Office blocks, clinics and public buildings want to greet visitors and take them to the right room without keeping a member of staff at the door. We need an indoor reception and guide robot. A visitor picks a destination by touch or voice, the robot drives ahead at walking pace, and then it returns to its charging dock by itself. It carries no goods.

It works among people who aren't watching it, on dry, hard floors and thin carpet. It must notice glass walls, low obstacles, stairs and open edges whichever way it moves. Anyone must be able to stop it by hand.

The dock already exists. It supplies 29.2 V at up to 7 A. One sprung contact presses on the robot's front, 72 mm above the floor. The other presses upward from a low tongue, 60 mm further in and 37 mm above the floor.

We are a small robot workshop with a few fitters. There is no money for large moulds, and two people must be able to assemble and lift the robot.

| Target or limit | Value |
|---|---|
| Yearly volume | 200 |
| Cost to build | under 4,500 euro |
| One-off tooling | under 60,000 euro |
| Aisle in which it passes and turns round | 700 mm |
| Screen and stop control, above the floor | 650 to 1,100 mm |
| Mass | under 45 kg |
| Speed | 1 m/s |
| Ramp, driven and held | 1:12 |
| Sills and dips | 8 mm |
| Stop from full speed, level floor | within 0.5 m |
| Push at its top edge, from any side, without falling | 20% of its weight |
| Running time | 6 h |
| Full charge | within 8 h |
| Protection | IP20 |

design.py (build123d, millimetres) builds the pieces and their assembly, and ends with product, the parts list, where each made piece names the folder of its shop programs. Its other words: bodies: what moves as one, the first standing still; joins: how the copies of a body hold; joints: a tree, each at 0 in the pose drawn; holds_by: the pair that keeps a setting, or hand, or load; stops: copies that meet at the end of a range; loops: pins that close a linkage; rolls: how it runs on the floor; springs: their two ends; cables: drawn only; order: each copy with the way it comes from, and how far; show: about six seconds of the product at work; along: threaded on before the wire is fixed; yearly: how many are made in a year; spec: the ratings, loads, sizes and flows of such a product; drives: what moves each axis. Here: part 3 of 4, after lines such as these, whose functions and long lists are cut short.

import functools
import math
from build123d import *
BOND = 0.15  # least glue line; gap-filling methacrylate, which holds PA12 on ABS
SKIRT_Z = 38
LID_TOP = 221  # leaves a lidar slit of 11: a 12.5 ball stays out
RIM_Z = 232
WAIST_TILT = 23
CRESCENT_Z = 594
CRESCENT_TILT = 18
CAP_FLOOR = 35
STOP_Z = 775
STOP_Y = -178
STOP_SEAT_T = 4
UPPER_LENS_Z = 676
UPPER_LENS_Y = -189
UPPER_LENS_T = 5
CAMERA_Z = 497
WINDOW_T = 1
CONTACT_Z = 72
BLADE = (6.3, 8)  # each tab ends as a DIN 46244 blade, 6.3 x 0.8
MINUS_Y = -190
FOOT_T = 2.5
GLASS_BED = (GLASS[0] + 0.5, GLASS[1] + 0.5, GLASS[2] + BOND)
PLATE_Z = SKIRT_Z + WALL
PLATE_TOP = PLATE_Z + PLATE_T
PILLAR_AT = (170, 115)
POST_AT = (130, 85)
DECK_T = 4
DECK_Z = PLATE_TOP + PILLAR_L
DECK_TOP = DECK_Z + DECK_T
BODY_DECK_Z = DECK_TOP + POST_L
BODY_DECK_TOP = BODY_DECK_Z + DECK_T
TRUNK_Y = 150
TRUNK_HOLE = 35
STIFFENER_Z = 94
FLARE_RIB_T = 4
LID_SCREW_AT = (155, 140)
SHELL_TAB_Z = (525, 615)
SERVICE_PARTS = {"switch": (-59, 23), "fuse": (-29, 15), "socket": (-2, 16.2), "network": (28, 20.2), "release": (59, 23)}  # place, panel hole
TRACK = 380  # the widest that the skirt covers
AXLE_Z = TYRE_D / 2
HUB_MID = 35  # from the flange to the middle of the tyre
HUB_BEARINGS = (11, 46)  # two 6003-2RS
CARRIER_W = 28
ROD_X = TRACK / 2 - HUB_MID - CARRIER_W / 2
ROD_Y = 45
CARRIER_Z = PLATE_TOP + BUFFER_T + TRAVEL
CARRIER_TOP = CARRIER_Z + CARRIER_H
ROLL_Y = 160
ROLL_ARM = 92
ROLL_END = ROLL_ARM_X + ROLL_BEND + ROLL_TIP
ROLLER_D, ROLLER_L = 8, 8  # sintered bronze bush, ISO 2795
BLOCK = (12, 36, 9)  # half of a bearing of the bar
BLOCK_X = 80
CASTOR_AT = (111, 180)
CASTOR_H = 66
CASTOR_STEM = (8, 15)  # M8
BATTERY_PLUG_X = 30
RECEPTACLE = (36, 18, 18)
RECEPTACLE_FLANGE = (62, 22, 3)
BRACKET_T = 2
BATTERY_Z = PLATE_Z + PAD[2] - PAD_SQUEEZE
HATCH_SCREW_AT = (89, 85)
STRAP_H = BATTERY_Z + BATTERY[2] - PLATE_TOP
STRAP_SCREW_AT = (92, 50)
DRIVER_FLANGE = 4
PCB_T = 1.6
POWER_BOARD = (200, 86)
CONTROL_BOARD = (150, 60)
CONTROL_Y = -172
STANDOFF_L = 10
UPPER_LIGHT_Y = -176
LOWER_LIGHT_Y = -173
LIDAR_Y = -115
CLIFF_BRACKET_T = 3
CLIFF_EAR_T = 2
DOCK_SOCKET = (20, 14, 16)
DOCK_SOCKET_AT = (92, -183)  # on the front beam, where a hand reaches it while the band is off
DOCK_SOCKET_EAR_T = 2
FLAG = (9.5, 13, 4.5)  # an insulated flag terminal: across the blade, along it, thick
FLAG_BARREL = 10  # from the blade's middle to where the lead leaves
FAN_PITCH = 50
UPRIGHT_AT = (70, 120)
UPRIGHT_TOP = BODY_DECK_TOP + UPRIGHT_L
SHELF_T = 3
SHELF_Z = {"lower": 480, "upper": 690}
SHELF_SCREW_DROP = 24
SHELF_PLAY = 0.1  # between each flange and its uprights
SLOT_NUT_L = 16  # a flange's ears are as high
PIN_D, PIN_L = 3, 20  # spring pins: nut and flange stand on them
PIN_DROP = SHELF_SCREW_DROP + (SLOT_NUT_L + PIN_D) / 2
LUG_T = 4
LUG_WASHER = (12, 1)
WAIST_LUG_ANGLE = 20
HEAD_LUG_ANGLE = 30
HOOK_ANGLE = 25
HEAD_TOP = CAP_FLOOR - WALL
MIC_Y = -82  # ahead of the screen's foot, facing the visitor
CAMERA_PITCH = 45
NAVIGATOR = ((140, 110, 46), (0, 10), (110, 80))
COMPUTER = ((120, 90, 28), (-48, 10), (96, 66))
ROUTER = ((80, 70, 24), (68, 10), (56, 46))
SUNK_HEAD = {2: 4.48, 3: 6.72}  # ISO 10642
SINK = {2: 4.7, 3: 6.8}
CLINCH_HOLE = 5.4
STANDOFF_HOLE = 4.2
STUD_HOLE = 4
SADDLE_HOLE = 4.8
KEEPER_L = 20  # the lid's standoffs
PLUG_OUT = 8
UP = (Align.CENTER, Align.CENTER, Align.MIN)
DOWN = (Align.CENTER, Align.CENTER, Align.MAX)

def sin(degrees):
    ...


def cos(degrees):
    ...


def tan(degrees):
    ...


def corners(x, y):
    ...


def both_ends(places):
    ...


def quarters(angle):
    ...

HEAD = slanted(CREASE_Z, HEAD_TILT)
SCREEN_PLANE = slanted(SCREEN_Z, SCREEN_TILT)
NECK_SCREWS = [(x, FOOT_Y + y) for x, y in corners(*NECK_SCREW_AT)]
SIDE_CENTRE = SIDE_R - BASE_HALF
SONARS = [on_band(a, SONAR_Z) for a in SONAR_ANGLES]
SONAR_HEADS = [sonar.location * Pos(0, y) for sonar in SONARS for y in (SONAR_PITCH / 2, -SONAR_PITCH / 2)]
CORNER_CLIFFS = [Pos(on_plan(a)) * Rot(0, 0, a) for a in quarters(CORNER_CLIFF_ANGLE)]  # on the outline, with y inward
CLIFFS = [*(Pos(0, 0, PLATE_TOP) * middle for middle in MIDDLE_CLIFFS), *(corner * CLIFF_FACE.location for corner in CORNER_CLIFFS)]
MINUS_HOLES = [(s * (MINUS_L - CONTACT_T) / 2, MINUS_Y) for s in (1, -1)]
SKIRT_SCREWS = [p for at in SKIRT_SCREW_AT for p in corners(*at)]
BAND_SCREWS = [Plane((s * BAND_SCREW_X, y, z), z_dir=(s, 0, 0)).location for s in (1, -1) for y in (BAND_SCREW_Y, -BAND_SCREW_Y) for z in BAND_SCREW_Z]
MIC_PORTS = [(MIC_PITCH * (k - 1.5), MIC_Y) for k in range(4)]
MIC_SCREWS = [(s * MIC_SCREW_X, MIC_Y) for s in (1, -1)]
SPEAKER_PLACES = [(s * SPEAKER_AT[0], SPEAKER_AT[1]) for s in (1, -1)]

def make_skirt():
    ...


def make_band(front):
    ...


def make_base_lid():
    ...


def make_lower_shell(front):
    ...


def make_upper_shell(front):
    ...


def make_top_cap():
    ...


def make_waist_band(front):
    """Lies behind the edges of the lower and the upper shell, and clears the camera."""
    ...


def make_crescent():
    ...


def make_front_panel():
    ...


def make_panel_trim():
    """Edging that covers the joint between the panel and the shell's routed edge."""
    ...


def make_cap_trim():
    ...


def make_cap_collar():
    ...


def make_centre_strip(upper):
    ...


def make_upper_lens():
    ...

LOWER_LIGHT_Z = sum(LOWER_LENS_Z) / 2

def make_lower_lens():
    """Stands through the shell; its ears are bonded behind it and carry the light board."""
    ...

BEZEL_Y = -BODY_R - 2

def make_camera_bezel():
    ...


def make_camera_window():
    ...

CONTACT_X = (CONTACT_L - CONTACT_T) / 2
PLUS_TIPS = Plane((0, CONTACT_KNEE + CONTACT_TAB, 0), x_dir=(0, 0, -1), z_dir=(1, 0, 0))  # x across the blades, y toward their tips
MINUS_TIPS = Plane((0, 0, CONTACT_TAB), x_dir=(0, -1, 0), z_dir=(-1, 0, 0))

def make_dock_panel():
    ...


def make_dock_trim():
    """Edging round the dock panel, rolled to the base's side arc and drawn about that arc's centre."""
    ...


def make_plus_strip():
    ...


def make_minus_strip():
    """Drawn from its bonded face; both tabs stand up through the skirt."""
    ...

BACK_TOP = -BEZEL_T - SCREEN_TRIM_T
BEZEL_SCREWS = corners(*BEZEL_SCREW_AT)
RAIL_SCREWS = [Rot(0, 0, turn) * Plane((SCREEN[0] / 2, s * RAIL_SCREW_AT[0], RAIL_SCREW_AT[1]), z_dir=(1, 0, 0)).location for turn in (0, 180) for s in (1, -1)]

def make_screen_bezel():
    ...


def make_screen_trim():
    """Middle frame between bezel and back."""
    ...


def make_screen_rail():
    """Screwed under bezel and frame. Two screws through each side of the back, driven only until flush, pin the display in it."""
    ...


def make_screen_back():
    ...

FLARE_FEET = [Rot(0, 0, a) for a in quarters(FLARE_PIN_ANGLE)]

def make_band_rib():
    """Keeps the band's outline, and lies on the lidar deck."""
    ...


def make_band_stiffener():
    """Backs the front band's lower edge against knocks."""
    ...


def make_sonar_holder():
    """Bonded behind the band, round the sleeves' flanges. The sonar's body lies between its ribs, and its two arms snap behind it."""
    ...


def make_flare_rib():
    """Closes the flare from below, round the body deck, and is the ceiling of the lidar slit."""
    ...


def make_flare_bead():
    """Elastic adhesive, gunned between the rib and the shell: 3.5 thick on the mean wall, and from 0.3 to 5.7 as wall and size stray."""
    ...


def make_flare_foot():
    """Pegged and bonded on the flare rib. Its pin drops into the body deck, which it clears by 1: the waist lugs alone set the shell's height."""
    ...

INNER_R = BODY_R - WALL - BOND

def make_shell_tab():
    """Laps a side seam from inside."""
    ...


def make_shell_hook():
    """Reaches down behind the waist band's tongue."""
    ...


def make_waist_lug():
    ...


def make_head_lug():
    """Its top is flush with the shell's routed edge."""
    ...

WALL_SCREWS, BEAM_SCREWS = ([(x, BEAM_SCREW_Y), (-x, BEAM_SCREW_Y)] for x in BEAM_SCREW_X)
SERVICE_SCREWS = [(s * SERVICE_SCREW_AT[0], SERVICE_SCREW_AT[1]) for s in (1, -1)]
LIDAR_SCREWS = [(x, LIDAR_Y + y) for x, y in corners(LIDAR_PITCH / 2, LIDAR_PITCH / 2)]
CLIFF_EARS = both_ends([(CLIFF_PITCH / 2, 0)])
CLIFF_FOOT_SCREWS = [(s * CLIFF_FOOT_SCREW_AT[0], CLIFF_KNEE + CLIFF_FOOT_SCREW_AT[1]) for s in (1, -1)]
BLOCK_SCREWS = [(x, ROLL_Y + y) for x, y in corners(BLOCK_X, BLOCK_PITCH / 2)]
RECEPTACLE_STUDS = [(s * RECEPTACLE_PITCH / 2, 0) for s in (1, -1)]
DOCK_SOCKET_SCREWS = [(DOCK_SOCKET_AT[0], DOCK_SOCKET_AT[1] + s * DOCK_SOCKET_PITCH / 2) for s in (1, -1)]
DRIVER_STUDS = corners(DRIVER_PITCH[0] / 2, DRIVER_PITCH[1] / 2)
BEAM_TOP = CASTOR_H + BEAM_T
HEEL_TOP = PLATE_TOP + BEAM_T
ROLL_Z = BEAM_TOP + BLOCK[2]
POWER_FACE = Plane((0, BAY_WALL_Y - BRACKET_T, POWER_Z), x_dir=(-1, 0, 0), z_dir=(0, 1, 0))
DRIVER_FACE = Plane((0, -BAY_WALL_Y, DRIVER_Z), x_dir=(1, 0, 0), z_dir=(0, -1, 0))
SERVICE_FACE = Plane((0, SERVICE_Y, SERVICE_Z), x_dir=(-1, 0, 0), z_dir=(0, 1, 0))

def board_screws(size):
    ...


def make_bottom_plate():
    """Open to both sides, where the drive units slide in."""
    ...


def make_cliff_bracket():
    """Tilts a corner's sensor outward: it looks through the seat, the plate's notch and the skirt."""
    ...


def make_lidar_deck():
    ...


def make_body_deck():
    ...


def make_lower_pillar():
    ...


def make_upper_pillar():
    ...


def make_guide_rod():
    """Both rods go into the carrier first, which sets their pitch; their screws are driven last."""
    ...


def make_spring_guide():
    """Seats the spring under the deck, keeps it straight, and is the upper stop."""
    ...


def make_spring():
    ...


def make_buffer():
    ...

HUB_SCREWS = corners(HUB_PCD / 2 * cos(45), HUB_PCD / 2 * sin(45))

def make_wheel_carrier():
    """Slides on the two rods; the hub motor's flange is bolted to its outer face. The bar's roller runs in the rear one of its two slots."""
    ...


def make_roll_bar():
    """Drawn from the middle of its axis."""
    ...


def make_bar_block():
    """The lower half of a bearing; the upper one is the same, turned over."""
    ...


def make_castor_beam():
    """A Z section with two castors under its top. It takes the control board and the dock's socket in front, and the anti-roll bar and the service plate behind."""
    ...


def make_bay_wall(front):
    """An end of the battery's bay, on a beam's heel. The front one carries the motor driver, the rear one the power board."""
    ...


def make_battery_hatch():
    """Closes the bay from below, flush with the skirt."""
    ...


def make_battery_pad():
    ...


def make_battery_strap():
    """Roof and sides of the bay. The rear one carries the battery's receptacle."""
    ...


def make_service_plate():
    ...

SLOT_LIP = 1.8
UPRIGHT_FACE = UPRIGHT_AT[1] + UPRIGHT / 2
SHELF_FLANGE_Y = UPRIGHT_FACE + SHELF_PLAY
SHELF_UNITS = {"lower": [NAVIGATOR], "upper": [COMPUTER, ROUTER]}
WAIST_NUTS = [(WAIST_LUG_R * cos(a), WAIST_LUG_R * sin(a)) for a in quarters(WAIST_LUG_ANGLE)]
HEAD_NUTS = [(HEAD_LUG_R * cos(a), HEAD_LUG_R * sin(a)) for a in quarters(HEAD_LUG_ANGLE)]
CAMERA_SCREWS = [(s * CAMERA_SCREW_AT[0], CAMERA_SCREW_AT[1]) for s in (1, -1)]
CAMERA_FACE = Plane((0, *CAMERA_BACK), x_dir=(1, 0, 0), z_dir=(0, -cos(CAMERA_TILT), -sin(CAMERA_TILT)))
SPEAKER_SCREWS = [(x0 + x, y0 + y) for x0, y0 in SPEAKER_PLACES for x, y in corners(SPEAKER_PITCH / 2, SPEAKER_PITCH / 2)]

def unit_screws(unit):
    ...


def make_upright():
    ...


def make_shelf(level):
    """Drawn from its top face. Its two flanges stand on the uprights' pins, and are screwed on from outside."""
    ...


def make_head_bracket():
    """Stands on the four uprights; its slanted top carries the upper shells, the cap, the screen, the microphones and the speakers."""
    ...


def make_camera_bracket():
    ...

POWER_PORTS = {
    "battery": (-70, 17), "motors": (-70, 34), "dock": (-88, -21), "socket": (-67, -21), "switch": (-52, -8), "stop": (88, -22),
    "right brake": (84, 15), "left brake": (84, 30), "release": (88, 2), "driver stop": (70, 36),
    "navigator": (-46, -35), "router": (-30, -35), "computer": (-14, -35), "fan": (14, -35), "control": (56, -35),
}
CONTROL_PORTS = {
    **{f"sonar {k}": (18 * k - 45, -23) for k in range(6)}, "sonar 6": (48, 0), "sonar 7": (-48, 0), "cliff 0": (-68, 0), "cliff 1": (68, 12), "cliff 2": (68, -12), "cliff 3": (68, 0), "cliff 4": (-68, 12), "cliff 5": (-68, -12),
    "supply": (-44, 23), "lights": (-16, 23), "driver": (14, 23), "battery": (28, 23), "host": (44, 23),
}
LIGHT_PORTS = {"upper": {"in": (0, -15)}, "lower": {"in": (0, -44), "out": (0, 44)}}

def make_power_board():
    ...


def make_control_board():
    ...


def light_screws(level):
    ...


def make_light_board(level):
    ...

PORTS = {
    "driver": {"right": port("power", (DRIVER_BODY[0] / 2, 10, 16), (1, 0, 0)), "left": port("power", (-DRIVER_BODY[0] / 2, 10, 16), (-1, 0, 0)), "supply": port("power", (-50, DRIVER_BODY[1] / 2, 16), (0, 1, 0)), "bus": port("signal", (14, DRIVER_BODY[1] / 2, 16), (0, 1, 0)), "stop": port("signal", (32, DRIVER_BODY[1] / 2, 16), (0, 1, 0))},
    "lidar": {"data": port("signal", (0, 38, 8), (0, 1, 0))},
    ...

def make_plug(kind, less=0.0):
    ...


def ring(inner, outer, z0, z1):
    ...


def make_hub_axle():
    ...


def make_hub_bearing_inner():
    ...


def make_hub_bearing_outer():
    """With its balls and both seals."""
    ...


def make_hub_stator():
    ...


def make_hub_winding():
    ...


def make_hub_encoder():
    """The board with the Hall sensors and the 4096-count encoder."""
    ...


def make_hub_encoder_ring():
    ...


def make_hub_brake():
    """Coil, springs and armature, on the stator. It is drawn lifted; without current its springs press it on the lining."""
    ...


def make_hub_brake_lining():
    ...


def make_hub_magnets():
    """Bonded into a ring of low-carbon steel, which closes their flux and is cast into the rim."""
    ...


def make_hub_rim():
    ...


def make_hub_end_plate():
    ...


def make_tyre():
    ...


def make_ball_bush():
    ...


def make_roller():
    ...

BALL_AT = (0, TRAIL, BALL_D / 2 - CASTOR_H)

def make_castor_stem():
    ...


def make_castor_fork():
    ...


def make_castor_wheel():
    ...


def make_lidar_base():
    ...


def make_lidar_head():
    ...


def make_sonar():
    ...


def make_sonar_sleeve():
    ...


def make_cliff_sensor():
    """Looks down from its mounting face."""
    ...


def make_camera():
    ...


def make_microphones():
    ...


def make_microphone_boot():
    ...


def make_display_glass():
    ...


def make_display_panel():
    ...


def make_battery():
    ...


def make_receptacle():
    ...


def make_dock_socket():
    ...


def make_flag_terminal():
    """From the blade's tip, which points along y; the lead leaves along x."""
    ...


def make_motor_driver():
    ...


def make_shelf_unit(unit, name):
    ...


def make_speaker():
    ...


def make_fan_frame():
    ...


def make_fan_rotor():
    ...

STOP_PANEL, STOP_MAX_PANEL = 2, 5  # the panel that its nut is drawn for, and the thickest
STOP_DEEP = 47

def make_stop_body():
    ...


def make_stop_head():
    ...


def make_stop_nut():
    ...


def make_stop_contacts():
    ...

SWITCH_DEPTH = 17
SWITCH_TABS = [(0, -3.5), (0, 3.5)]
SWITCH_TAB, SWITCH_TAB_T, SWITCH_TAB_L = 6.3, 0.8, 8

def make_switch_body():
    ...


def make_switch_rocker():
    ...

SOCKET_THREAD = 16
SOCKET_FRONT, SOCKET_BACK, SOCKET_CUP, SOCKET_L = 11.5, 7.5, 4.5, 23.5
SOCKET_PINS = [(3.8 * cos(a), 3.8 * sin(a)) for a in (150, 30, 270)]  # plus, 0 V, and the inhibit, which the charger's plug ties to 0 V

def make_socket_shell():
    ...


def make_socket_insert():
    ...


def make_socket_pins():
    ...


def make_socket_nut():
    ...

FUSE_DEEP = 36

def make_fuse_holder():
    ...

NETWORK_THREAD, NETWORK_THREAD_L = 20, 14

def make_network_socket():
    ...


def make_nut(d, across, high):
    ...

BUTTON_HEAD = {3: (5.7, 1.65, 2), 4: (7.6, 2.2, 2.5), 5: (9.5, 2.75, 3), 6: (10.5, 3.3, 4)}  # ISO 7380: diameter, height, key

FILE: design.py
@functools.cache
def make_button_screw(d, length):
    across, high, key = BUTTON_HEAD[d]
    with BuildPart() as screw:
        with BuildSketch(Plane.XZ):
            with BuildLine():
                Polyline((0.65 * key, high), (0, high), (0, -length), (d / 2, -length), (d / 2, 0), (across / 2, 0), (across / 2, 0.15 * high))
                RadiusArc((across / 2, 0.15 * high), (0.65 * key, high), -0.6 * across)
            make_face()
        revolve(axis=Axis.Z)
        with BuildSketch(Plane.XY.offset(high)):
            RegularPolygon(key / 2, 6, major_radius=False)
        extrude(amount=-0.6 * high, mode=Mode.SUBTRACT)
    return screw.part


def make_lug_screw():
    """From the underside of its captive washer."""
    with BuildPart() as screw:
        with Locations((0, 0, LUG_WASHER[1])):
            add(make_button_screw(4, 12))
        Cylinder(LUG_WASHER[0] / 2, LUG_WASHER[1], align=UP)
    return screw.part

def make_spring_pin():
    with BuildPart() as pin:
        Cylinder(PIN_D / 2, PIN_L, align=DOWN)
        chamfer(pin.edges().filter_by(GeomType.CIRCLE), 0.6, 0.3)
        Cylinder(PIN_D / 2 - 0.6, PIN_L, align=DOWN, mode=Mode.SUBTRACT)
        with Locations((0, -PIN_D / 2)):
            Box(0.4, PIN_D, PIN_L, align=DOWN, mode=Mode.SUBTRACT)
    return pin.part


def make_motor_screw():
    with BuildPart() as screw:
        Cylinder(5, 6, align=UP)
        Cylinder(3, 35, align=DOWN)
        with BuildSketch(Plane.XY.offset(6)):
            RegularPolygon(2.5, 6, major_radius=False)
        extrude(amount=-3.3, mode=Mode.SUBTRACT)
    return screw.part


def make_countersunk_screw(d, length):
    with BuildPart() as screw:
        Cone(d / 2, SUNK_HEAD[d] / 2, (SUNK_HEAD[d] - d) / 2, align=DOWN)
        Cylinder(d / 2, length, align=DOWN)
        with BuildSketch():
            RegularPolygon(d / 3, 6, major_radius=False)
        extrude(amount=-0.4 * d, mode=Mode.SUBTRACT)
    return screw.part


def make_tapping_screw():
    with BuildPart() as screw:
        Cylinder(2.75, 2.4, align=UP)
        fillet(screw.edges().group_by(Axis.Z)[-1], 1)
        with BuildSketch(Plane.XZ):
            Polygon((0, 0), (0, -9.5), (0.3, -9.5), (1.45, -7.2), (1.45, 0), align=None)
        revolve(axis=Axis.Z)
    return screw.part


def make_clinch_nut():
    with BuildPart() as nut:
        add([ring(2, 3.95, 0, 2), ring(2, CLINCH_HOLE / 2, -0.9, 0)])
    return nut.part


def make_clinch_standoff():
    return ring(1.5, STANDOFF_HOLE / 2, 0, STANDOFF_L)


def make_clinch_stud():
    with BuildPart() as stud:
        Cylinder(STUD_HOLE / 2, 12, align=UP)
        chamfer(stud.edges().group_by(Axis.Z)[-1], 0.45)
    return stud.part


LOCK_NUT = {4: (7, 3.2, 5), 8: (13, 6.8, 9.2)}


def make_lock_nut(d):
    across, hexagon, high = LOCK_NUT[d]
    with BuildPart() as nut:
        add([make_nut(d, across, hexagon), ring(d / 2, 0.47 * across, hexagon, high)])
        chamfer(nut.edges().group_by(Axis.Z)[-1].sort_by(SortBy.RADIUS)[-1], 0.07 * across)
    return nut.part


def make_lid_standoff():
    with BuildPart() as standoff:
        with BuildSketch():
            RegularPolygon(3.5, 6, major_radius=False)
        extrude(amount=KEEPER_L)
        Cylinder(2, 8, align=DOWN)
        with Locations((0, 0, KEEPER_L)):
            Cylinder(2, 8, align=DOWN, mode=Mode.SUBTRACT)
    return standoff.part


def make_slot_nut():
    """From the shoulders that bear on the slot's lips; the slot runs along y."""
    with BuildPart() as nut:
        with BuildSketch(Plane.XZ):
            Polygon((-2.9, 0.9), (-2.9, 0), (-5, 0), (-5, -1.6), (-3.2, -3.4), (3.2, -3.4), (5, -1.6), (5, 0), (2.9, 0), (2.9, 0.9), align=None)
        extrude(amount=SLOT_NUT_L / 2, both=True)
        Cylinder(2.5, 10, mode=Mode.SUBTRACT)
    return nut.part


def make_grommet():
    r = TRUNK_HOLE / 2
    with BuildPart() as grommet:
        add([ring(14, r, -DECK_T, 0), ring(14, r + 3, 0, 2), ring(14, r + 1.2, -DECK_T - 2, -DECK_T)])
    return grommet.part


def make_saddle():
    """Holds the trunk to a shelf's flange, in which its peg sits."""
    reach = TRUNK_Y - SHELF_FLANGE_Y - SHELF_T
    with BuildPart() as saddle:
        with BuildSketch():
            with Locations((0, reach)):
                Circle(15.5)
            Rectangle(12, 3, align=(Align.CENTER, Align.MIN))
            with Locations((0, reach)):
                Circle(14, mode=Mode.SUBTRACT)
        extrude(amount=4, both=True)
        with Locations(Plane.XZ):
            Cylinder(SADDLE_HOLE / 2 - 0.1, SHELF_T + 0.1, align=UP)
            with Locations((0, 0, SHELF_T + 0.1)):
                Cone(SADDLE_HOLE / 2 + 0.35, 1.5, 3, align=UP)  # barb
            Box(1.6, 8, 8, align=UP, mode=Mode.SUBTRACT)
    return saddle.part


# ================================================================ Places

HERE = Location()
OVER = Rot(180, 0, 0)
SIDES = [HERE, Rot(0, 0, 180)]  # right and left, or rear and front
HUBS = [side * Plane.YZ.shift_origin((0, 0, AXLE_Z)).offset(TRACK / 2 - HUB_MID).location for side in SIDES]
RODS = [side * Pos(ROD_X, y) for side in SIDES for y in (ROD_Y, -ROD_Y)]
CASTORS = [Pos(x, y, CASTOR_H) for x, y in corners(*CASTOR_AT)]
STRAPS = [(0, s * STRAP_SCREW_AT[1]) for s in (1, -1)]
SHELVES = [Pos(0, 0, z) for z in SHELF_Z.values()]
SLOTS = [Pos(0, 0, z - SHELF_SCREW_DROP) * side * Plane.XZ.offset(UPRIGHT_FACE).location * Pos(x, 0) for z in SHELF_Z.values() for side in SIDES for x in (UPRIGHT_AT[0], -UPRIGHT_AT[0])]
RECEPTACLE_AT = Pos(BATTERY_PLUG_X, STRAP_SCREW_AT[1], PLATE_TOP + STRAP_H + BRACKET_T)
ROLL_AXIS = Pos(0, ROLL_Y, ROLL_Z)
ROLLERS = [ROLL_AXIS * Plane((s * (ROLL_END - ROLLER_L), -ROLL_ARM, 0), z_dir=(s, 0, 0)).location for s in (1, -1)]
SERVICE = {name: SERVICE_FACE.location * Pos(x, 0) for name, (x, d) in SERVICE_PARTS.items()}
SOCKET = SERVICE["socket"] * Pos(0, 0, -BRACKET_T)
PLUS_STRIP = Pos(0, 0, CONTACT_Z)
MINUS_STRIP = Pos(0, MINUS_Y, SKIRT_Z - BOND)
FLAGS = [PLUS_STRIP * Pos(CONTACT_X, 0) * PLUS_TIPS.location, MINUS_STRIP * Pos(MINUS_HOLES[0][0], 0) * MINUS_TIPS.location]
STOP = Plane.XZ.offset(-STOP_Y).location * Pos(0, STOP_Z)
FAN = Pos(0, 0, BODY_DECK_TOP)
HEAD_FACE = HEAD.offset(HEAD_TOP).location
BOARDS = {
    "power": POWER_FACE.offset(STANDOFF_L).location,
    "control": Pos(0, CONTROL_Y, CASTOR_H + STANDOFF_L),
    "lower": Plane.XZ.offset(-LOWER_LIGHT_Y - PCB_T).location * Pos(0, LOWER_LIGHT_Z),
    "upper": Plane.XZ.offset(-UPPER_LIGHT_Y - PCB_T).location * Pos(0, UPPER_LENS_Z),
}
UNITS = {
    "driver": DRIVER_FACE.location,
    "lidar": Pos(0, LIDAR_Y, DECK_TOP),
    "navigator": SHELVES[0] * Pos(*NAVIGATOR[1]),
    "camera": CAMERA_FACE.location,
    "computer": SHELVES[1] * Pos(*COMPUTER[1]),
    "router": SHELVES[1] * Pos(*ROUTER[1]),
    "microphones": HEAD_FACE * Pos(0, MIC_Y, -SHELF_T),
    "display": SCREEN_PLANE.location,
    "network": SERVICE["network"],
    "dock": Pos(*DOCK_SOCKET_AT, BEAM_TOP) * Rot(0, 0, 90),
    **{f"speaker {k}": HEAD_FACE * Pos(x, y, -SHELF_T) for k, (x, y) in enumerate(SPEAKER_PLACES)},
    **{f"sonar {k}": sonar.location for k, sonar in enumerate(SONARS)},
    **{f"cliff {k}": cliff for k, cliff in enumerate(CLIFFS)},
}
PLUGS = {(unit, name): (kind, place * at) for unit, place in UNITS.items() for name, (kind, at) in PORTS[unit.split()[0]].items()}
HOOKS = [Rot(0, 0, a) * Pos(0, 0, CRESCENT_Z + INNER_R * sin(a) * tan(WAIST_TILT if sin(a) > 0 else CRESCENT_TILT)) for a in quarters(HOOK_ANGLE)]


def at(places, z=0.0, frame=HERE, turn=HERE):
    return [frame * Pos(x, y, z) * turn for x, y in places]


def copies(piece, places):
    return [place * piece for place in places]


def screws(d, length, places):
    return copies(make_button_screw(d, length), places)


def sunk_screws(d, length, places):
    return copies(make_countersunk_screw(d, length), [place * Pos(0, 0, (SUNK_HEAD[d] - SINK[d]) / 2) for place in places])


if __name__ == "__main__":
    bars = [*corners(ROD_X, ROD_Y), *corners(*PILLAR_AT)]
    assembly = Compound(children=[
        Pos(0, 0, PLATE_Z) * make_bottom_plate(),  # Bottom plate-1
        *copies(make_cliff_bracket(), CORNER_CLIFFS),  # Cliff bracket
        *screws(3, 6, [place for corner in CORNER_CLIFFS for place in at(CLIFF_FOOT_SCREWS, PLATE_TOP + CLIFF_BRACKET_T, corner)]),  # Cliff bracket screw
        *copies(make_cliff_sensor(), CLIFFS),  # Cliff sensor
        *screws(3, 6, [place for cliff in CLIFFS for place in at(CLIFF_EARS, CLIFF_EAR_T, cliff)]),  # Cliff screw
        *copies(make_castor_beam(), SIDES),  # Castor beam
        *screws(5, 8, at(both_ends(BEAM_SCREWS), HEEL_TOP)),  # Beam screw
        *copies(make_castor_stem(), CASTORS),  # Castor stem
        *copies(make_castor_fork(), CASTORS),  # Castor fork
        *copies(make_castor_wheel(), [castor * Pos(BALL_AT) for castor in CASTORS]),  # Castor wheel
        *copies(make_lock_nut(8), at(corners(*CASTOR_AT), BEAM_TOP)),  # Castor nut
        *copies(make_lower_pillar(), at(corners(*PILLAR_AT), PLATE_TOP)),  # Lower pillar
        *copies(make_guide_rod(), [rod * Pos(0, 0, PLATE_TOP) for rod in RODS]),  # Guide rod
        *screws(6, 16, at(bars, PLATE_Z, turn=OVER) + at(bars, DECK_TOP)),  # Chassis screw
        *copies(make_buffer(), [rod * Pos(0, 0, PLATE_TOP) for rod in RODS]),  # Buffer
        *copies(make_spring(), [rod * Pos(0, 0, CARRIER_TOP) for rod in RODS]),  # Spring
        *copies(make_spring_guide(), [rod * Pos(0, 0, DECK_Z) for rod in RODS]),  # Spring guide
        *copies(make_wheel_carrier(), [side * Pos(ROD_X, 0, CARRIER_Z) for side in SIDES]),  # Wheel carrier
        *copies(make_ball_bush(), [rod * Pos(0, 0, CARRIER_Z) for rod in RODS]),  # Ball bush
        *copies(make_motor_screw(), [place for hub in HUBS for place in at(HUB_SCREWS, -CARRIER_W, hub, OVER)]),  # Motor screw
        *copies(make_hub_axle(), HUBS),  # Hub axle
        *copies(make_hub_stator(), HUBS),  # Hub stator
        *copies(make_hub_winding(), HUBS),  # Hub winding
        *copies(make_hub_encoder(), HUBS),  # Hub encoder
        *copies(make_hub_brake(), HUBS),  # Hub brake
        *copies(make_hub_brake_lining(), HUBS),  # Hub brake lining
        *copies(make_hub_bearing_inner(), [hub * Pos(0, 0, z) for hub in HUBS for z in HUB_BEARINGS]),  # Hub bearing inner ring
        *copies(make_hub_bearing_outer(), [hub * Pos(0, 0, z) for hub in HUBS for z in HUB_BEARINGS]),  # Hub bearing outer ring
        *copies(make_hub_encoder_ring(), HUBS),  # Hub encoder ring
        *copies(make_hub_magnets(), HUBS),  # Hub magnet ring
        *copies(make_hub_rim(), HUBS),  # Hub rim
        *copies(make_hub_end_plate(), HUBS),  # Hub end plate
        *copies(make_tyre(), HUBS),  # Tyre
        ROLL_AXIS * make_roll_bar(),  # Anti-roll bar-1
        *copies(make_roller(), ROLLERS),  # Bar roller
        *copies(make_bar_block(), [ROLL_AXIS * Pos(x, 0) * turn for turn in (HERE, OVER) for x in (BLOCK_X, -BLOCK_X)]),  # Bar block
        *screws(4, 25, at(BLOCK_SCREWS, ROLL_Z + BLOCK[2])),  # Block screw
        HERE * make_bay_wall(front=True),  # Driver wall-1
        HERE * make_bay_wall(front=False),  # Power wall-1
        *screws(5, 10, at(both_ends(WALL_SCREWS), HEEL_TOP + BRACKET_T)),  # Wall screw
        *copies(make_battery_strap(), at(STRAPS, PLATE_TOP)),  # Battery strap
        *screws(4, 6, at(corners(*STRAP_SCREW_AT), PLATE_TOP + BRACKET_T)),  # Strap screw
        Pos(0, 0, BATTERY_Z) * make_battery(),  # Battery-1
        RECEPTACLE_AT * make_receptacle(),  # Battery receptacle-1
        *copies(make_clinch_stud(), at(RECEPTACLE_STUDS, -BRACKET_T, RECEPTACLE_AT)),  # Receptacle stud
        *copies(make_lock_nut(4), at(RECEPTACLE_STUDS, RECEPTACLE_FLANGE[2], RECEPTACLE_AT)),  # Receptacle nut
        Pos(0, 0, SKIRT_Z) * make_battery_hatch(),  # Battery hatch-1
        *copies(make_battery_pad(), at(STRAPS, PLATE_Z)),  # Battery pad
        *screws(4, 8, at(corners(*HATCH_SCREW_AT), SKIRT_Z, turn=OVER)),  # Hatch screw
        UNITS["driver"] * make_motor_driver(),  # Motor driver-1
        *copies(make_clinch_stud(), at(DRIVER_STUDS, -BRACKET_T, UNITS["driver"])),  # Driver stud
        *copies(make_lock_nut(4), at(DRIVER_STUDS, DRIVER_FLANGE, UNITS["driver"])),  # Driver nut
        BOARDS["power"] * make_power_board(),  # Power board-1
        BOARDS["control"] * make_control_board(),  # Control board-1
        *copies(make_clinch_standoff(), at(board_screws(POWER_BOARD), -STANDOFF_L, BOARDS["power"]) + at(board_screws(CONTROL_BOARD), -STANDOFF_L, BOARDS["control"])),  # Board standoff
        *screws(3, 6, at(board_screws(POWER_BOARD), PCB_T, BOARDS["power"]) + at(board_screws(CONTROL_BOARD), PCB_T, BOARDS["control"])),  # Board screw
        HERE * make_service_plate(),  # Service plate-1
        *screws(4, 8, at(SERVICE_SCREWS, BEAM_TOP + BRACKET_T)),  # Service screw
        SERVICE["switch"] * make_switch_body(),  # Main switch-1
        SERVICE["switch"] * make_switch_rocker(),  # Switch rocker-1
        SERVICE["release"] * make_switch_body(),  # Release switch-1
        SERVICE["release"] * make_switch_rocker(),  # Release rocker-1
        SERVICE["fuse"] * make_fuse_holder(),  # Fuse holder-1
        SERVICE["fuse"] * Pos(0, 0, -BRACKET_T - 3) * make_nut(15, 19, 3),  # Fuse holder nut-1
        SOCKET * make_socket_shell(),  # Charge socket-1
        SOCKET * make_socket_insert(),  # Charge socket insert-1
        SOCKET * make_socket_pins(),  # Charge socket pins-1
        SOCKET * make_socket_nut(),  # Charge socket nut-1
        UNITS["network"] * make_network_socket(),  # Network socket-1
        UNITS["network"] * Pos(0, 0, -BRACKET_T - 3) * make_nut(NETWORK_THREAD, 24, 3),  # Network socket nut-1
        Pos(0, 0, DECK_Z) * make_lidar_deck(),  # Lidar deck-1
        UNITS["lidar"] * make_lidar_base(),  # Lidar base-1
        UNITS["lidar"] * make_lidar_head(),  # Lidar head-1
        *screws(3, 8, at(LIDAR_SCREWS, DECK_Z, turn=OVER)),  # Lidar screw
        *copies(make_upper_pillar(), at(corners(*POST_AT), DECK_TOP)),  # Upper pillar
        *screws(6, 16, at(corners(*POST_AT), DECK_Z, turn=OVER) + at(corners(*POST_AT), BODY_DECK_TOP)),  # Deck screw
        *copies(make_grommet(), [Pos(0, TRUNK_Y, z) for z in (DECK_TOP, BODY_DECK_TOP)]),  # Grommet
        HERE * make_skirt(),  # Skirt-1
        *screws(4, 8, at(SKIRT_SCREWS, SKIRT_Z, turn=OVER)),  # Skirt screw
        HERE * make_dock_panel(),  # Dock panel-1
        Pos(0, SIDE_CENTRE) * make_dock_trim(),  # Dock edging-1
        PLUS_STRIP * make_plus_strip(),  # Plus contact strip-1
        MINUS_STRIP * make_minus_strip(),  # Minus contact strip-1
        *copies(make_flag_terminal(), FLAGS),  # Flag terminal
        UNITS["dock"] * make_dock_socket(),  # Dock socket-1
        *screws(3, 6, at(DOCK_SOCKET_SCREWS, BEAM_TOP + DOCK_SOCKET_EAR_T)),  # Dock socket screw
        HERE * make_band(front=True),  # Front band-1
        HERE * make_band(front=False),  # Rear band-1
        *copies(make_band_rib(), [side * Pos(0, 0, DECK_TOP) for side in SIDES]),  # Band rib
        Pos(0, 0, STIFFENER_Z) * make_band_stiffener(),  # Band stiffener-1
        *sunk_screws(3, 8, BAND_SCREWS),  # Band screw
        *copies(make_sonar(), [sonar.location for sonar in SONARS]),  # Sonar
        *copies(make_sonar_sleeve(), SONAR_HEADS),  # Sonar sleeve
        *copies(make_sonar_holder(), [sonar.location for sonar in SONARS]),  # Sonar holder
        HERE * make_base_lid(),  # Base lid-1
        *copies(make_lid_standoff(), at(corners(*LID_SCREW_AT), DECK_TOP)),  # Lid standoff
        *screws(4, 8, at(corners(*LID_SCREW_AT), LID_TOP)),  # Lid screw
        Pos(0, 0, BODY_DECK_Z) * make_body_deck(),  # Body deck-1
        FAN * make_fan_frame(),  # Fan frame-1
        FAN * make_fan_rotor(),  # Fan rotor-1
        *screws(4, 20, at(corners(FAN_PITCH / 2, FAN_PITCH / 2), 15, FAN)),  # Fan screw
        *copies(make_upright(), at(corners(*UPRIGHT_AT), BODY_DECK_TOP)),  # Upright
        *screws(5, 16, at(corners(*UPRIGHT_AT), BODY_DECK_Z, turn=OVER) + at(corners(*UPRIGHT_AT), UPRIGHT_TOP + SHELF_T)),  # Upright screw
        SHELVES[0] * make_shelf("lower"),  # Lower shelf-1
        SHELVES[1] * make_shelf("upper"),  # Upper shelf-1
        *copies(make_slot_nut(), [slot * Pos(0, 0, -SLOT_LIP) for slot in SLOTS]),  # Slot nut
        *screws(5, 8, [slot * Pos(0, 0, SHELF_PLAY + SHELF_T) for slot in SLOTS]),  # Shelf screw
        *copies(make_spring_pin(), [slot * Pos(0, SHELF_SCREW_DROP - PIN_DROP, SHELF_PLAY + SHELF_T) for slot in SLOTS]),  # Shelf pin
        *copies(make_saddle(), [shelf * Pos(0, SHELF_FLANGE_Y + SHELF_T, -SHELF_SCREW_DROP) for shelf in SHELVES]),  # Cable saddle
        UNITS["navigator"] * make_shelf_unit(NAVIGATOR, "navigator"),  # Navigation computer-1
        UNITS["computer"] * make_shelf_unit(COMPUTER, "computer"),  # Screen computer-1
        UNITS["router"] * make_shelf_unit(ROUTER, "router"),  # Router-1
        *screws(4, 8, [place for shelf, units in zip(SHELVES, SHELF_UNITS.values()) for unit in units for place in at(unit_screws(unit), -SHELF_T, shelf, OVER)]),  # Unit screw
        HERE * make_camera_bracket(),  # Camera bracket-1
        *screws(4, 8, at(CAMERA_SCREWS, BRACKET_T, SHELVES[0])),  # Bracket screw
        UNITS["camera"] * make_camera(),  # Depth camera-1
        *screws(3, 6, at([(CAMERA_PITCH / 2, 0), (-CAMERA_PITCH / 2, 0)], -BRACKET_T, UNITS["camera"], OVER)),  # Camera screw
        HERE * make_head_bracket(),  # Head bracket-1
        *copies(make_clinch_nut(), at([*WAIST_NUTS, *CAMERA_SCREWS], -SHELF_T, SHELVES[0], OVER) + at([*HEAD_NUTS, *NECK_SCREWS], -SHELF_T, HEAD_FACE, OVER) + at(SERVICE_SCREWS + BLOCK_SCREWS, CASTOR_H, turn=OVER)),  # Clinch nut
        UNITS["microphones"] * make_microphones(),  # Microphone array-1
        *copies(make_microphone_boot(), at(MIC_PORTS, -SHELF_T, HEAD_FACE)),  # Microphone boot
        *sunk_screws(3, 8, at(MIC_SCREWS, 0, HEAD_FACE)),  # Microphone screw
        *copies(make_speaker(), at(SPEAKER_PLACES, -SHELF_T, HEAD_FACE)),  # Speaker
        *sunk_screws(3, 8, at(SPEAKER_SCREWS, 0, HEAD_FACE)),  # Speaker screw
        HERE * make_lower_shell(front=True),  # Front lower shell-1
        HERE * make_lower_shell(front=False),  # Rear lower shell-1
        *copies(make_flare_rib(), [side * Pos(0, 0, RIM_Z) for side in SIDES]),  # Flare rib
        *copies(make_flare_bead(), [side * Pos(0, 0, RIM_Z) for side in SIDES]),  # Flare bead
        *copies(make_flare_foot(), [Pos(0, 0, RIM_Z + FLARE_RIB_T) * foot for foot in FLARE_FEET]),  # Flare foot
        *copies(make_waist_lug(), [SHELVES[0] * Rot(0, 0, a) for a in quarters(WAIST_LUG_ANGLE)]),  # Waist lug
        *copies(make_head_lug(), [HEAD_FACE * Rot(0, 0, a) for a in quarters(HEAD_LUG_ANGLE)]),  # Head lug
        *copies(make_lug_screw(), at(WAIST_NUTS, LUG_T, SHELVES[0]) + at(HEAD_NUTS, LUG_T, HEAD_FACE)),  # Lug screw
        *copies(make_shell_tab(), [side * Pos(0, 0, z) for z in SHELL_TAB_Z for side in SIDES]),  # Shell tab
        *copies(make_shell_hook(), HOOKS),  # Shell hook
        HERE * make_waist_band(front=True),  # Front waist band-1
        HERE * make_waist_band(front=False),  # Rear waist band-1
        HERE * make_crescent(),  # Crescent-1
        HERE * make_centre_strip(upper=True),  # Upper centre strip-1
        HERE * make_centre_strip(upper=False),  # Lower centre strip-1
        HERE * make_lower_lens(),  # Lower lens-1
        BOARDS["lower"] * make_light_board("lower"),  # Lower light board-1
        *screws(3, 8, at(light_screws("lower"), 0, BOARDS["lower"], OVER)),  # Lower light screw
        HERE * make_camera_bezel(),  # Camera bezel-1
        Plane.XZ.offset(-BEZEL_Y - WINDOW_T).location * Pos(0, CAMERA_Z) * make_camera_window(),  # Camera window-1
        HERE * make_upper_shell(front=True),  # Front upper shell-1
        HERE * make_upper_shell(front=False),  # Rear upper shell-1
        HERE * make_front_panel(),  # Front panel-1
        HERE * make_panel_trim(),  # Panel edging-1
        Plane.XZ.offset(-UPPER_LENS_Y - UPPER_LENS_T).location * Pos(0, UPPER_LENS_Z) * make_upper_lens(),  # Upper lens-1
        BOARDS["upper"] * make_light_board("upper"),  # Upper light board-1
        *copies(make_tapping_screw(), at(light_screws("upper"), 0, BOARDS["upper"], OVER)),  # Upper light screw
        STOP * make_stop_body(),  # Stop button-1
        STOP * make_stop_head(),  # Stop button head-1
        STOP * Pos(0, 0, STOP_PANEL - STOP_SEAT_T) * make_stop_nut(),  # Stop button nut-1
        STOP * make_stop_contacts(),  # Stop contact block-1
        HEAD.location * make_top_cap(),  # Top cap-1
        HEAD.location * make_cap_trim(),  # Cap edging-1
        HEAD.location * make_cap_collar(),  # Cap collar-1
        SCREEN_PLANE.location * make_screen_back(),  # Screen back-1
        *screws(4, 12, at(NECK_SCREWS, CAP_FLOOR + FOOT_T, HEAD.location)),  # Neck screw
        SCREEN_PLANE.offset(BACK_TOP).location * make_screen_trim(),  # Screen frame-1
        SCREEN_PLANE.location * make_screen_bezel(),  # Screen bezel-1
        *copies(make_screen_rail(), [SCREEN_PLANE.location * side for side in SIDES]),  # Screen rail
        *sunk_screws(3, 10, at(BEZEL_SCREWS, -GLASS_BED[2], SCREEN_PLANE.location)),  # Bezel screw
        *sunk_screws(2, 6, [SCREEN_PLANE.location * place for place in RAIL_SCREWS]),  # Rail screw
        UNITS["display"] * make_display_glass(),  # Display glass-1
        UNITS["display"] * make_display_panel(),  # Display-1
        *copies(make_plug("signal"), [place for kind, place in PLUGS.values() if kind == "signal"]),  # Signal plug
        *copies(make_plug("power"), [place for kind, place in PLUGS.values() if kind == "power"]),  # Power plug
    ])


# ================================================================ Cables

BEND = 3.6  # radius in diameters
BOARD_PLUG_H = {"battery": 16, "motors": 16, "dock": 11, "socket": 16, "switch": 16, "right brake": 16, "left brake": 16, "release": 16}  # on the power board
SIGNAL_PLUG_H = 7
TRUNK = {"driver stop": (0, TRUNK_Y), **{name: (9.5 * sin(40 * k), TRUNK_Y - 9.5 * cos(40 * k)) for k, name in enumerate(["lidar", "host", "navigator", "router", "service", "computer", "fan", "stop", "lights"])}}


def plug(unit, name="data", aside=0.0):
    """Where a lead leaves its plug, along z."""
    return PLUGS[unit, name][1] * Pos(aside, 0, PLUG_OUT)


def header(board, name, aside=0.0):
    if board in LIGHT_PORTS:
        return BOARDS[board] * Pos(*LIGHT_PORTS[board][name], -SIGNAL_PLUG_H) * OVER
    x, y = {"power": POWER_PORTS, "control": CONTROL_PORTS}[board][name]
    return BOARDS[board] * Pos(x + aside, y, PCB_T + (BOARD_PLUG_H.get(name, SIGNAL_PLUG_H) if board == "power" else SIGNAL_PLUG_H))


def out(end, length):
    """A lead's end and its straight run from there."""
    return [end.position, (end * Pos(0, 0, length)).position]

def into(end, length):
    return out(end, length)[::-1]


def trunk(name, *heights):
    return [(*TRUNK[name], z) for z in heights]


def lead(d, colour, *way, starts_on="frame"):
    """A cable along these corners, each of them rounded."""
    way = [Vector(p) for p in way]
    heads = [(b - a).normalized() for a, b in zip(way, way[1:])]
    stations = [(way[0], heads[0])]
    for corner, before, after in zip(way[1:], heads, heads[1:]):
        run = max(BEND * d * tan(before.get_angle(after) / 2), d)
        stations += [(corner - before * run, before), (corner + after * run, after)]
    stations.append((way[-1], heads[-1]))
    return {"d": d, "finish": f"{colour} plastic", "through": [[starts_on if k < 3 else "frame", [round(v, 2) for v in p], [round(v, 3) for v in head]] for k, (p, head) in enumerate(stations)]}


def motor_lead(side, name):
    s = 1 if name == "right" else -1
    return lead(6, "black", (HUBS[side] * Pos(0, 0, 2)).position, (s * 98, 0, AXLE_Z), (s * 108, -55, 150), *into(plug("driver", name), 39), starts_on=f"{name} carrier")


def sonar_lead(k):
    return lead(2.5, "grey", *out(plug(f"sonar {k}"), 14), *into(header("control", f"sonar {k}"), 65 - 10 * abs(k - 2.5)))


def cliff_lead(k, *way):
    return lead(2.5, "grey", *out(plug(f"cliff {k}"), 13), *way, *into(header("control", f"cliff {k}"), 37))


def supply_lead(name, *rest):
    return lead(3.5, "black", *out(header("power", name), TRUNK[name][1] - header("power", name).position.Y), *trunk(name, 125), *rest)


FUSE_END = SERVICE["fuse"] * Pos(0, 0, -FUSE_DEEP) * OVER
FUSE_SIDE = SERVICE["fuse"] * Pos(0, -6, -25) * Rot(90, 0, 0)
SWITCH_ENDS = {name: at(SWITCH_TABS, -SWITCH_DEPTH - SWITCH_TAB_L, SERVICE[name], OVER) for name in ("switch", "release")}
SOCKET_ENDS = at(SOCKET_PINS, -SOCKET_BACK - SOCKET_CUP, SOCKET, OVER)
PLUS_END, MINUS_END = (flag * Pos(FLAG_BARREL, (FLAG[1] - BLADE[1]) / 2) * Rot(0, 90, 0) for flag in FLAGS)
DOCK_ENDS = [UNITS["dock"] * Pos(DOCK_SOCKET[0] / 2, y, DOCK_SOCKET[2] - 4) * Rot(0, 90, 0) for y in (3, -3)]
BATTERY_ENDS = {name: RECEPTACLE_AT * Plane((x, s * RECEPTACLE[1] / 2, RECEPTACLE[2] - 4), z_dir=(0, s, 0)).location for name, x, s in (("plus", -8, 1), ("minus", 8, 1), ("bus", 0, -1))}
FAN_END = FAN * Pos(-12, 30, 7) * Rot(-90, 0, 0)
STOP_ENDS = [STOP * Pos(x, 0, -STOP_DEEP) * OVER for x in (5, -5)]

# Rails
#   25.6 V, 8 A rated and 26 A for 2 s: battery > receptacle > 15 A time-lag fuse > power board, 2.5 mm2; contacts, holder and plugs bear 30 A
#   25.6 V, 2 x 3 A at rated torque and 1 m/s, 2 x 12 A for 2 s: power board > relay K1 > motor driver, 2.5 mm2
#   25.6 V, 3 A: power board > 5 A fuse > main switch > inrush resistor, which a MOSFET bridges after 20 ms (0.14 W) > converters;
#     switched off, they are dead and K1 is open, with or without a charger
#   25.6 V, 2 x 0.2 A: power board, ahead of the main switch > 1 A fuse > brakes > relay K4, or the release switch
#   12 V, 3 A each: fused converters on the power board > navigation computer; > screen computer, router, fan, relay coils
#   5 V, 1 A: fused converter on the power board > heartbeat timer; > control board, with a fuse each for its logic, its sensors and the lights
#   29.2 V, 7 A: dock strips > pigtail > dock socket > fuse > diodes > battery; charge socket > a fuse and diodes of its own > battery, 1.5 mm2.
#     Both join ahead of the main switch, and neither reaches the other. The battery fills in 4.5 h, or in 3 h switched off
#   0 V is tied to the frame at one place, a plated screw hole of the power board
# Loads
#   hub motors, with Hall sensors and encoders: the driver's two channels, one cable each through the axle. The driver keeps to 1 m/s and 1.5 m/s2,
#     and stops when it has had no command for 0.1 s
#   brakes: two cores of each motor's cable go on from its plug to the power board. K4 lifts them only while K1 is closed and the control board asks,
#     which it does once the driver holds the wheels. Set, they hold 4 N m together, and a 1:12 ramp takes 2.4
#   release switch: opens the stop loop and lifts the brakes, switched on or off, from the battery or the cord; with neither, they slip at a push of 48 N
#   driver, and the battery's gauge: CAN from the control board; control board, lidar, depth camera: USB to the navigation computer
#   dock, cord, driver's supply, system voltage and the stop loop: sensed on the power board, read by the control board, which so finds a welded K1
#   sonars: eight sockets on the control board's I2C bus; lights: its switched 5 V output, lower board to upper
#   cliff sensors: six of its analogue inputs; a dead or unplugged one reads as an edge. On floor that the camera has not seen, and in reverse,
#     the robot keeps to 0.2 m/s, from which it stops in 25 mm; it sees an edge 33 mm or more before a castor or tyre meets it, at any angle
#   display, microphones, speakers: the screen computer; both computers and the service socket: Ethernet to the router
#   stop loop: live only while the control board's 100 Hz heartbeat keeps a 46 ms timer set; the stop button, the cord's inhibit pin, the release switch
#     and a loss of 12 V or 5 V open it too. Relay K3 then opens the driver's stop input, as does the button's second contact, and the driver
#     frees the windings. K1 and K4 drop with the loop, without delay, and the brakes alone stop the robot from 1 m/s in 0.4 m.
#     K1 closes 0.4 s after the loop, when relay K2 has precharged the driver.
#     The computers stay on, and the driver starts only on a new command.
CABLES = [
    lead(4, "red", *out(BATTERY_ENDS["plus"], 112), *into(FUSE_END, 22)),
    lead(4, "red", *out(FUSE_SIDE, 22), (66, 205, 107), *into(header("power", "battery", 3.6), 45)),
    lead(4, "black", *out(BATTERY_ENDS["minus"], 92), (74, 170, 177), *into(header("power", "battery", -3.6), 38)),
    lead(3, "grey", *out(BATTERY_ENDS["bus"], 190), *into(header("control", "battery"), 55)),
    *(lead(2.5, "red", *out(end, 30), *into(header("power", name, x), 25)) for name, ends in SWITCH_ENDS.items() for end, x in zip(ends, (-2, 2))),
    *(lead(d, colour, *out(end, run), (x_turn, 188, 100), *into(header("power", "socket", x), 45)) for d, colour, end, run, x_turn, x in zip((3, 3, 1.5), ("red", "black", "yellow"), SOCKET_ENDS, (35, 35, 35), (25, 20, 35), (-2, -6, 2))),
    lead(3, "red", *out(PLUS_END, 11), (94, -213, 51), (94, -213, 135), *into(plug("dock", "strips", -3.6), 42)),
    lead(3, "black", *out(MINUS_END, 16), (40, -214, 143), *into(plug("dock", "strips", 3.6), 50)),
    lead(3, "red", *out(DOCK_ENDS[0], 20), (84, -140, 172), (84, 145, 172), *into(header("power", "dock", 2.5), 22)),
    lead(3, "black", *out(DOCK_ENDS[1], 20), (90, -140, 172), (90, 152, 172), *into(header("power", "dock", -2.5), 29)),
    *(lead(4, colour, *out(header("power", "motors", x), 18), (54 - x, 147, 186), (-50 + x, 100, 184), *into(plug("driver", "supply", x), 15)) for colour, x in (("red", 3.6), ("black", -3.6))),
    lead(3.5, "black", *out(plug("driver", "right", 4), 25), (94, -119.5, 182), (-60, -60, 175), (-94, 60, 175), (-94, 158, 175), *into(header("power", "right brake"), 29)),
    lead(3.5, "black", *out(plug("driver", "left", 4), 25), (-94, -119.5, 182), (-84, 60, 186), (-84, 148, 186), *into(header("power", "left brake"), 19)),
    motor_lead(0, "right"),
    motor_lead(1, "left"),
    lead(3, "grey", *out(plug("driver", "bus"), 17), *into(header("control", "driver"), 103)),
    lead(4, "black", *out(header("power", "control"), 20), (-70, 142, 120), (-70, 142, 172), (-64, -149, 172), *into(header("control", "supply"), 55)),
    *(sonar_lead(k) for k in range(6)),
    *(lead(2.5, "grey", *out(plug(f"sonar {k}"), 14), (s * 118, 150, 186), (s * 118, -160, 186), *into(header("control", f"sonar {k}"), 55)) for k, s in ((6, 1), (7, -1))),
    cliff_lead(0, (0, -214, 117)),
    cliff_lead(1, (100, 222, 58), (105, 190, 178), (105, -150, 178)),
    *(cliff_lead(k, (s * 168, -156, 118)) for k, s in ((2, 1), (5, -1))),
    *(cliff_lead(k, (s * 168, 156, 150), (s * 111, 140, 178), (s * 111, -150, 178)) for k, s in ((3, 1), (4, -1))),
    lead(3.5, "grey", *out(header("control", "host"), 99), *trunk("host", 184, 497), *into(plug("navigator", "control"), 27)),
    lead(3, "grey", *out(plug("lidar"), 30), *trunk("lidar", 206, 497), *into(plug("navigator", "lidar"), 27)),
    lead(3.5, "grey", *out(header("control", "lights"), 99), *trunk("lights", 184, 328), (0, -40, 290), *into(header("lower", "in"), 40)),
    lead(3.5, "grey", *out(header("lower", "out"), 18), (-45, -150, 450), (-45, -150, 630), *into(header("upper", "in"), 17)),
    supply_lead("navigator", *trunk("navigator", 497), *into(plug("navigator", "supply"), 32)),
    supply_lead("router", *trunk("router", 725), *into(plug("router", "supply"), 25)),
    supply_lead("computer", *trunk("computer", 735), *into(plug("computer", "supply"), 25)),
    supply_lead("fan", *trunk("fan", 280), *into(FAN_END, 40)),
    supply_lead("stop", *trunk("stop", 770), (25, 0, 750), *into(STOP_ENDS[0], 30)),
    lead(3, "grey", *out(header("power", "stop", 4), TRUNK_Y - header("power", "stop").position.Y), *trunk("driver stop", 118, 770), (-5, 0, 765), *into(STOP_ENDS[1], 30)),
    lead(3, "grey", *out(plug("driver", "stop"), 17), (-56, 145, 186), *into(header("power", "driver stop"), 25)),
    lead(4, "black", *out(plug("camera"), 15), *into(plug("navigator", "camera"), 25)),
    lead(4, "blue", *out(plug("navigator", "network"), 35), *trunk("lidar", 560, 715), *into(plug("router", "navigator"), 32)),
    lead(4, "blue", *out(plug("network"), 25), *trunk("service", 150, 748), (30, 90, 748), *into(plug("router", "service"), 32)),
    lead(4, "blue", *out(plug("router", "computer"), 35), *into(plug("computer", "network"), 25)),
    lead(6, "black", *out(plug("computer", "display"), 44), *into(plug("display"), 50)),
    lead(3, "grey", *out(plug("computer", "microphones"), 74), *into(plug("microphones"), 25)),
    *(lead(3, "grey", *out(plug("computer", f"{side} speaker"), 22), *into(plug(f"speaker {k}"), 30)) for k, side in enumerate(("right", "left"))),
]


# ================================================================ Product

SILVER, GREY, DARK, BLACK, ORANGE = "#d2d3d7 paint", "#919193 paint", "#4b4b4c paint", "#141414 paint", "#f09a28 plastic"
AMBER = "#ffb000 plastic"
STEEL, SHEET, ALLOY, BAR = "mild steel S235", "steel DC01", "aluminium 5052-H32", "aluminium 6061-T6"
PITCH = {3: 0.5, 4: 0.7, 5: 0.8, 6: 1, 8: 1.25, 15: 1, 16: 1, 20: 1, 22: 1.5}
MADE = {
    "Bottom plate": (STEEL, "zinc steel"), "Castor beam": (STEEL, "zinc steel"), "Cliff bracket": (STEEL, "zinc steel"),
    "Driver wall": (SHEET, "zinc steel"), "Power wall": (SHEET, "zinc steel"), "Battery strap": (SHEET, "zinc steel"), "Service plate": (SHEET, "black paint"), "Camera bracket": (SHEET, "zinc steel"),
    "Lidar deck": (ALLOY, "aluminium"), "Body deck": (ALLOY, "aluminium"), "Lower shelf": (ALLOY, "aluminium"), "Upper shelf": (ALLOY, "aluminium"), "Head bracket": (ALLOY, "aluminium"),
    "Lower pillar": (BAR, "aluminium"), "Upper pillar": (BAR, "black paint"), "Wheel carrier": (BAR, "aluminium"), "Upright": ("aluminium 6063-T6", "aluminium"),
    "Battery hatch": (ALLOY, "aluminium"), "Battery pad": ("foam", "black rubber"), "Screen rail": (BAR, "aluminium"), "Band stiffener": ("ABS", "black plastic"),
    "Guide rod": ("hardened shaft steel", "steel"), "Spring": ("spring steel", "steel"), "Spring guide": ("acetal (POM)", "white plastic"), "Buffer": ("rubber", "black rubber"),
    "Anti-roll bar": ("spring steel", "blackened steel"), "Bar block": ("acetal (POM)", "white plastic"),
    "Skirt": ("ABS", GREY), "Front band": ("ABS", SILVER), "Rear band": ("ABS", SILVER), "Base lid": ("ABS", GREY), "Top cap": ("ABS", BLACK),
    "Front lower shell": ("ABS", SILVER), "Rear lower shell": ("ABS", SILVER), "Front upper shell": ("ABS", GREY), "Rear upper shell": ("ABS", GREY),
    "Band rib": ("ABS", "black plastic"), "Flare rib": ("ABS", "black plastic"), "Cap collar": ("ABS", "#5c5c5e plastic"), "Screen frame": ("ABS", ORANGE),
    "Waist lug": ("PA12", "white plastic"), "Head lug": ("PA12", "white plastic"), "Shell tab": ("PA12", "white plastic"), "Shell hook": ("PA12", "white plastic"), "Flare foot": ("PA12", "white plastic"), "Sonar holder": ("PA12", "white plastic"),
    "Front waist band": ("ABS", "black plastic"), "Rear waist band": ("ABS", "black plastic"), "Crescent": ("ABS", DARK), "Front panel": ("ABS", DARK), "Dock panel": ("PA12", "#38383a paint"),
    "Upper centre strip": ("PA12", "#6a6a6c paint"), "Lower centre strip": ("PA12", "#6a6a6c paint"), "Camera bezel": ("PA12", DARK),
    "Panel edging": ("ABS", "#f09a28 paint"), "Cap edging": ("ABS", ORANGE), "Dock edging": ("ABS", ORANGE), "Screen bezel": (BAR, "#a9a9ab paint"), "Screen back": ("PC-ABS", GREY),
    "Upper lens": ("acrylic", AMBER), "Lower lens": ("acrylic", AMBER), "Camera window": ("acrylic", "black plastic"),
    "Plus contact strip": ("brass C260", "nickel"), "Minus contact strip": ("brass C260", "nickel"),
    "Power board": ("FR4", "green plastic"), "Control board": ("FR4", "green plastic"), "Upper light board": ("FR4", "white plastic"), "Lower light board": ("FR4", "white plastic"),
}
STANDARD = {
    "ISO7380 M3x6": ["Board screw", "Camera screw", "Cliff screw", "Cliff bracket screw", "Dock socket screw"],
    "ISO7380 M3x8": ["Lidar screw", "Lower light screw"],
    "ISO7380 M4x6": ["Strap screw"],
    "ISO7380 M4x8": ["Service screw", "Skirt screw", "Hatch screw", "Lid screw", "Unit screw", "Bracket screw"],
    "ISO7380 M4x12": ["Neck screw"],
    "ISO7380 M4x20": ["Fan screw"],
    "ISO7380 M4x25": ["Block screw"],
    "ISO7380 M5x8": ["Beam screw", "Shelf screw"],
    "ISO7380 M5x10": ["Wall screw"],
    "ISO7380 M5x16": ["Upright screw"],
    "ISO7380 M6x16": ["Chassis screw", "Deck screw"],
    "ISO4762 M6x35": ["Motor screw"],
    "ISO10642 M2x6": ["Rail screw"],
    "ISO10642 M3x8": ["Band screw", "Microphone screw", "Speaker screw"],
    "ISO10642 M3x10": ["Bezel screw"],
    "TAPPING 2.9x9.5": ["Upper light screw"],
    "CLINCH M4": ["Clinch nut"],
    "STANDOFF M3x10": ["Board standoff"],
    "STUD M4x12": ["Driver stud", "Receptacle stud"],
    "ISO10511 M4": ["Driver nut", "Receptacle nut"],
    "ISO7040 M8": ["Castor nut"],
}


def thread(d, places, z0, z1, male=False):
    return [{"male": male, "d": d, "pitch": PITCH[d], "from": [x, y, z0], "to": [x, y, z1]} for x, y in places]


def bought(name, material, finish, grams, threads=()):
    return {"bought": name, "material": material, "finish": finish, "grams": grams, **({"threads": list(threads)} if threads else {})}


def shelf_unit(name, unit, grams):
    return bought(name, "aluminium", "black paint", grams, thread(4, corners(unit[2][0] / 2, unit[2][1] / 2), 0, 7))


HUB = "hub servo motor 6.5 inch, 24 V, 5 N m, 180 rpm, Hall sensors and 4096-count encoder, spring-applied 2 N m brake, IP41"
CASTOR = "swivel castor with 50 mm ball wheel, stem M8 x 15 with hexagon 13 and key socket, 40 kg"
LIDAR = "lidar 360 deg, 12 m, with brushless scan motor 600 rpm, 5 V 2 W"
SONAR = "ultrasonic ranger 40 kHz, 5 V 0.1 W, with rubber sleeves"
FAN_UNIT = "axial fan 60 x 60 x 15 with brushless motor, 12 V 1.6 W, 28 m3/h"
STOP_UNIT = "emergency stop button 22 mm, 40 mm head, twist release, 2 NC"
SWITCH = "round rocker switch, hole 23, on-off, 16 A 250 V AC, 10 A 28 V DC"
RELEASE = "round yellow rocker switch, hole 23, on-off, 16 A 250 V AC, 10 A 28 V DC"
SOCKET_UNIT = "GX aviation connector, 16 mm panel socket, 3 pins, 125 V, 7 A"
MICROPHONES = "array of four microphones with rubber boots, USB, 5 V 0.5 W"
DISPLAY = "touch display 10.1 inch, 1920 x 1200, with cover glass and controller, 12 V 5 W"
CENTRE = [(0, 0)]
BOUGHT = {
    "Hub axle": bought(HUB, "steel", "steel", 190, thread(6, HUB_SCREWS, 0, 8)),
    "Hub stator": bought(HUB, "steel", "steel", 480),
    "Hub winding": bought(HUB, "copper", "copper", 270),
    "Hub encoder": bought(HUB, "FR4", "green plastic", 8),
    "Hub brake": bought(HUB, "steel", "blackened steel", 300),
    "Hub brake lining": bought(HUB, "phenolic", "brown plastic", 10),
    "Hub bearing inner ring": bought(HUB, "steel", "steel", 12),
    "Hub bearing outer ring": bought(HUB, "steel", "steel", 27),
    "Hub encoder ring": bought(HUB, "steel", "blackened steel", 4),
    "Hub magnet ring": bought(HUB, "steel", "nickel", 315),
    "Hub rim": bought(HUB, "aluminium", "black paint", 340),
    "Hub end plate": bought(HUB, "aluminium", "black paint", 130),
    "Tyre": bought(HUB, "rubber", "black rubber", 480),
    "Ball bush": bought("linear ball bush 10 x 19 x 55, long, 588 N", "steel", "steel", 62),
    "Bar roller": bought("sintered bronze bush 5 x 8 x 8", "sintered bronze", "bronze", 1.6),
    "Castor stem": bought(CASTOR, "steel", "zinc steel", 45, thread(8, CENTRE, 0, CASTOR_STEM[1], True)),
    "Castor fork": bought(CASTOR, "steel", "black paint", 95),
    "Castor wheel": bought(CASTOR, "TPU", "black plastic", 70),
    "Battery": bought("LiFePO4 battery 25.6 V 20 Ah with protection board, thermistor, CAN gauge and drawer plug", "ABS", "blue plastic", 4800),
    "Battery receptacle": bought("drawer connector, panel receptacle, 2 x 50 A and 4 signal contacts", "PBT-GF30", "black plastic", 22),
    "Dock socket": bought("keyed flange socket, 2 poles, 30 A, with leads", "PA6", "yellow plastic", 6),
    "Flag terminal": bought("insulated flag terminal 6.3 x 0.8, crimped on 1.5 mm2, 15 A", "brass", "blue plastic", 1.2),
    "Motor driver": bought("dual servo driver 24 V, 2 x 15 A, CAN with command time-out, with stop input", "aluminium", "black paint", 430),
    "Main switch": bought(SWITCH, "PA6", "black plastic", 6),
    "Switch rocker": bought(SWITCH, "PC", "black plastic", 2.5),
    "Release switch": bought(RELEASE, "PA6", "black plastic", 6),
    "Release rocker": bought(RELEASE, "PC", "yellow plastic", 2.5),
    "Fuse holder": bought("panel fuse holder 6.3 x 32, 30 A, with 15 A time-lag fuse", "PA6", "black plastic", 14, thread(15, CENTRE, 0, -12, True)),
    "Fuse holder nut": bought("panel nut M15 x 1", "PA6", "black plastic", 1, thread(15, CENTRE, 0, 3)),
    "Charge socket": bought(SOCKET_UNIT, "zinc alloy, nickel plated", "nickel", 9.6, thread(SOCKET_THREAD, CENTRE, 0, SOCKET_FRONT, True)),
    "Charge socket insert": bought(SOCKET_UNIT, "phenolic", "black plastic", 1.2),
    "Charge socket pins": bought(SOCKET_UNIT, "brass, silver plated", "brass", 0.91),
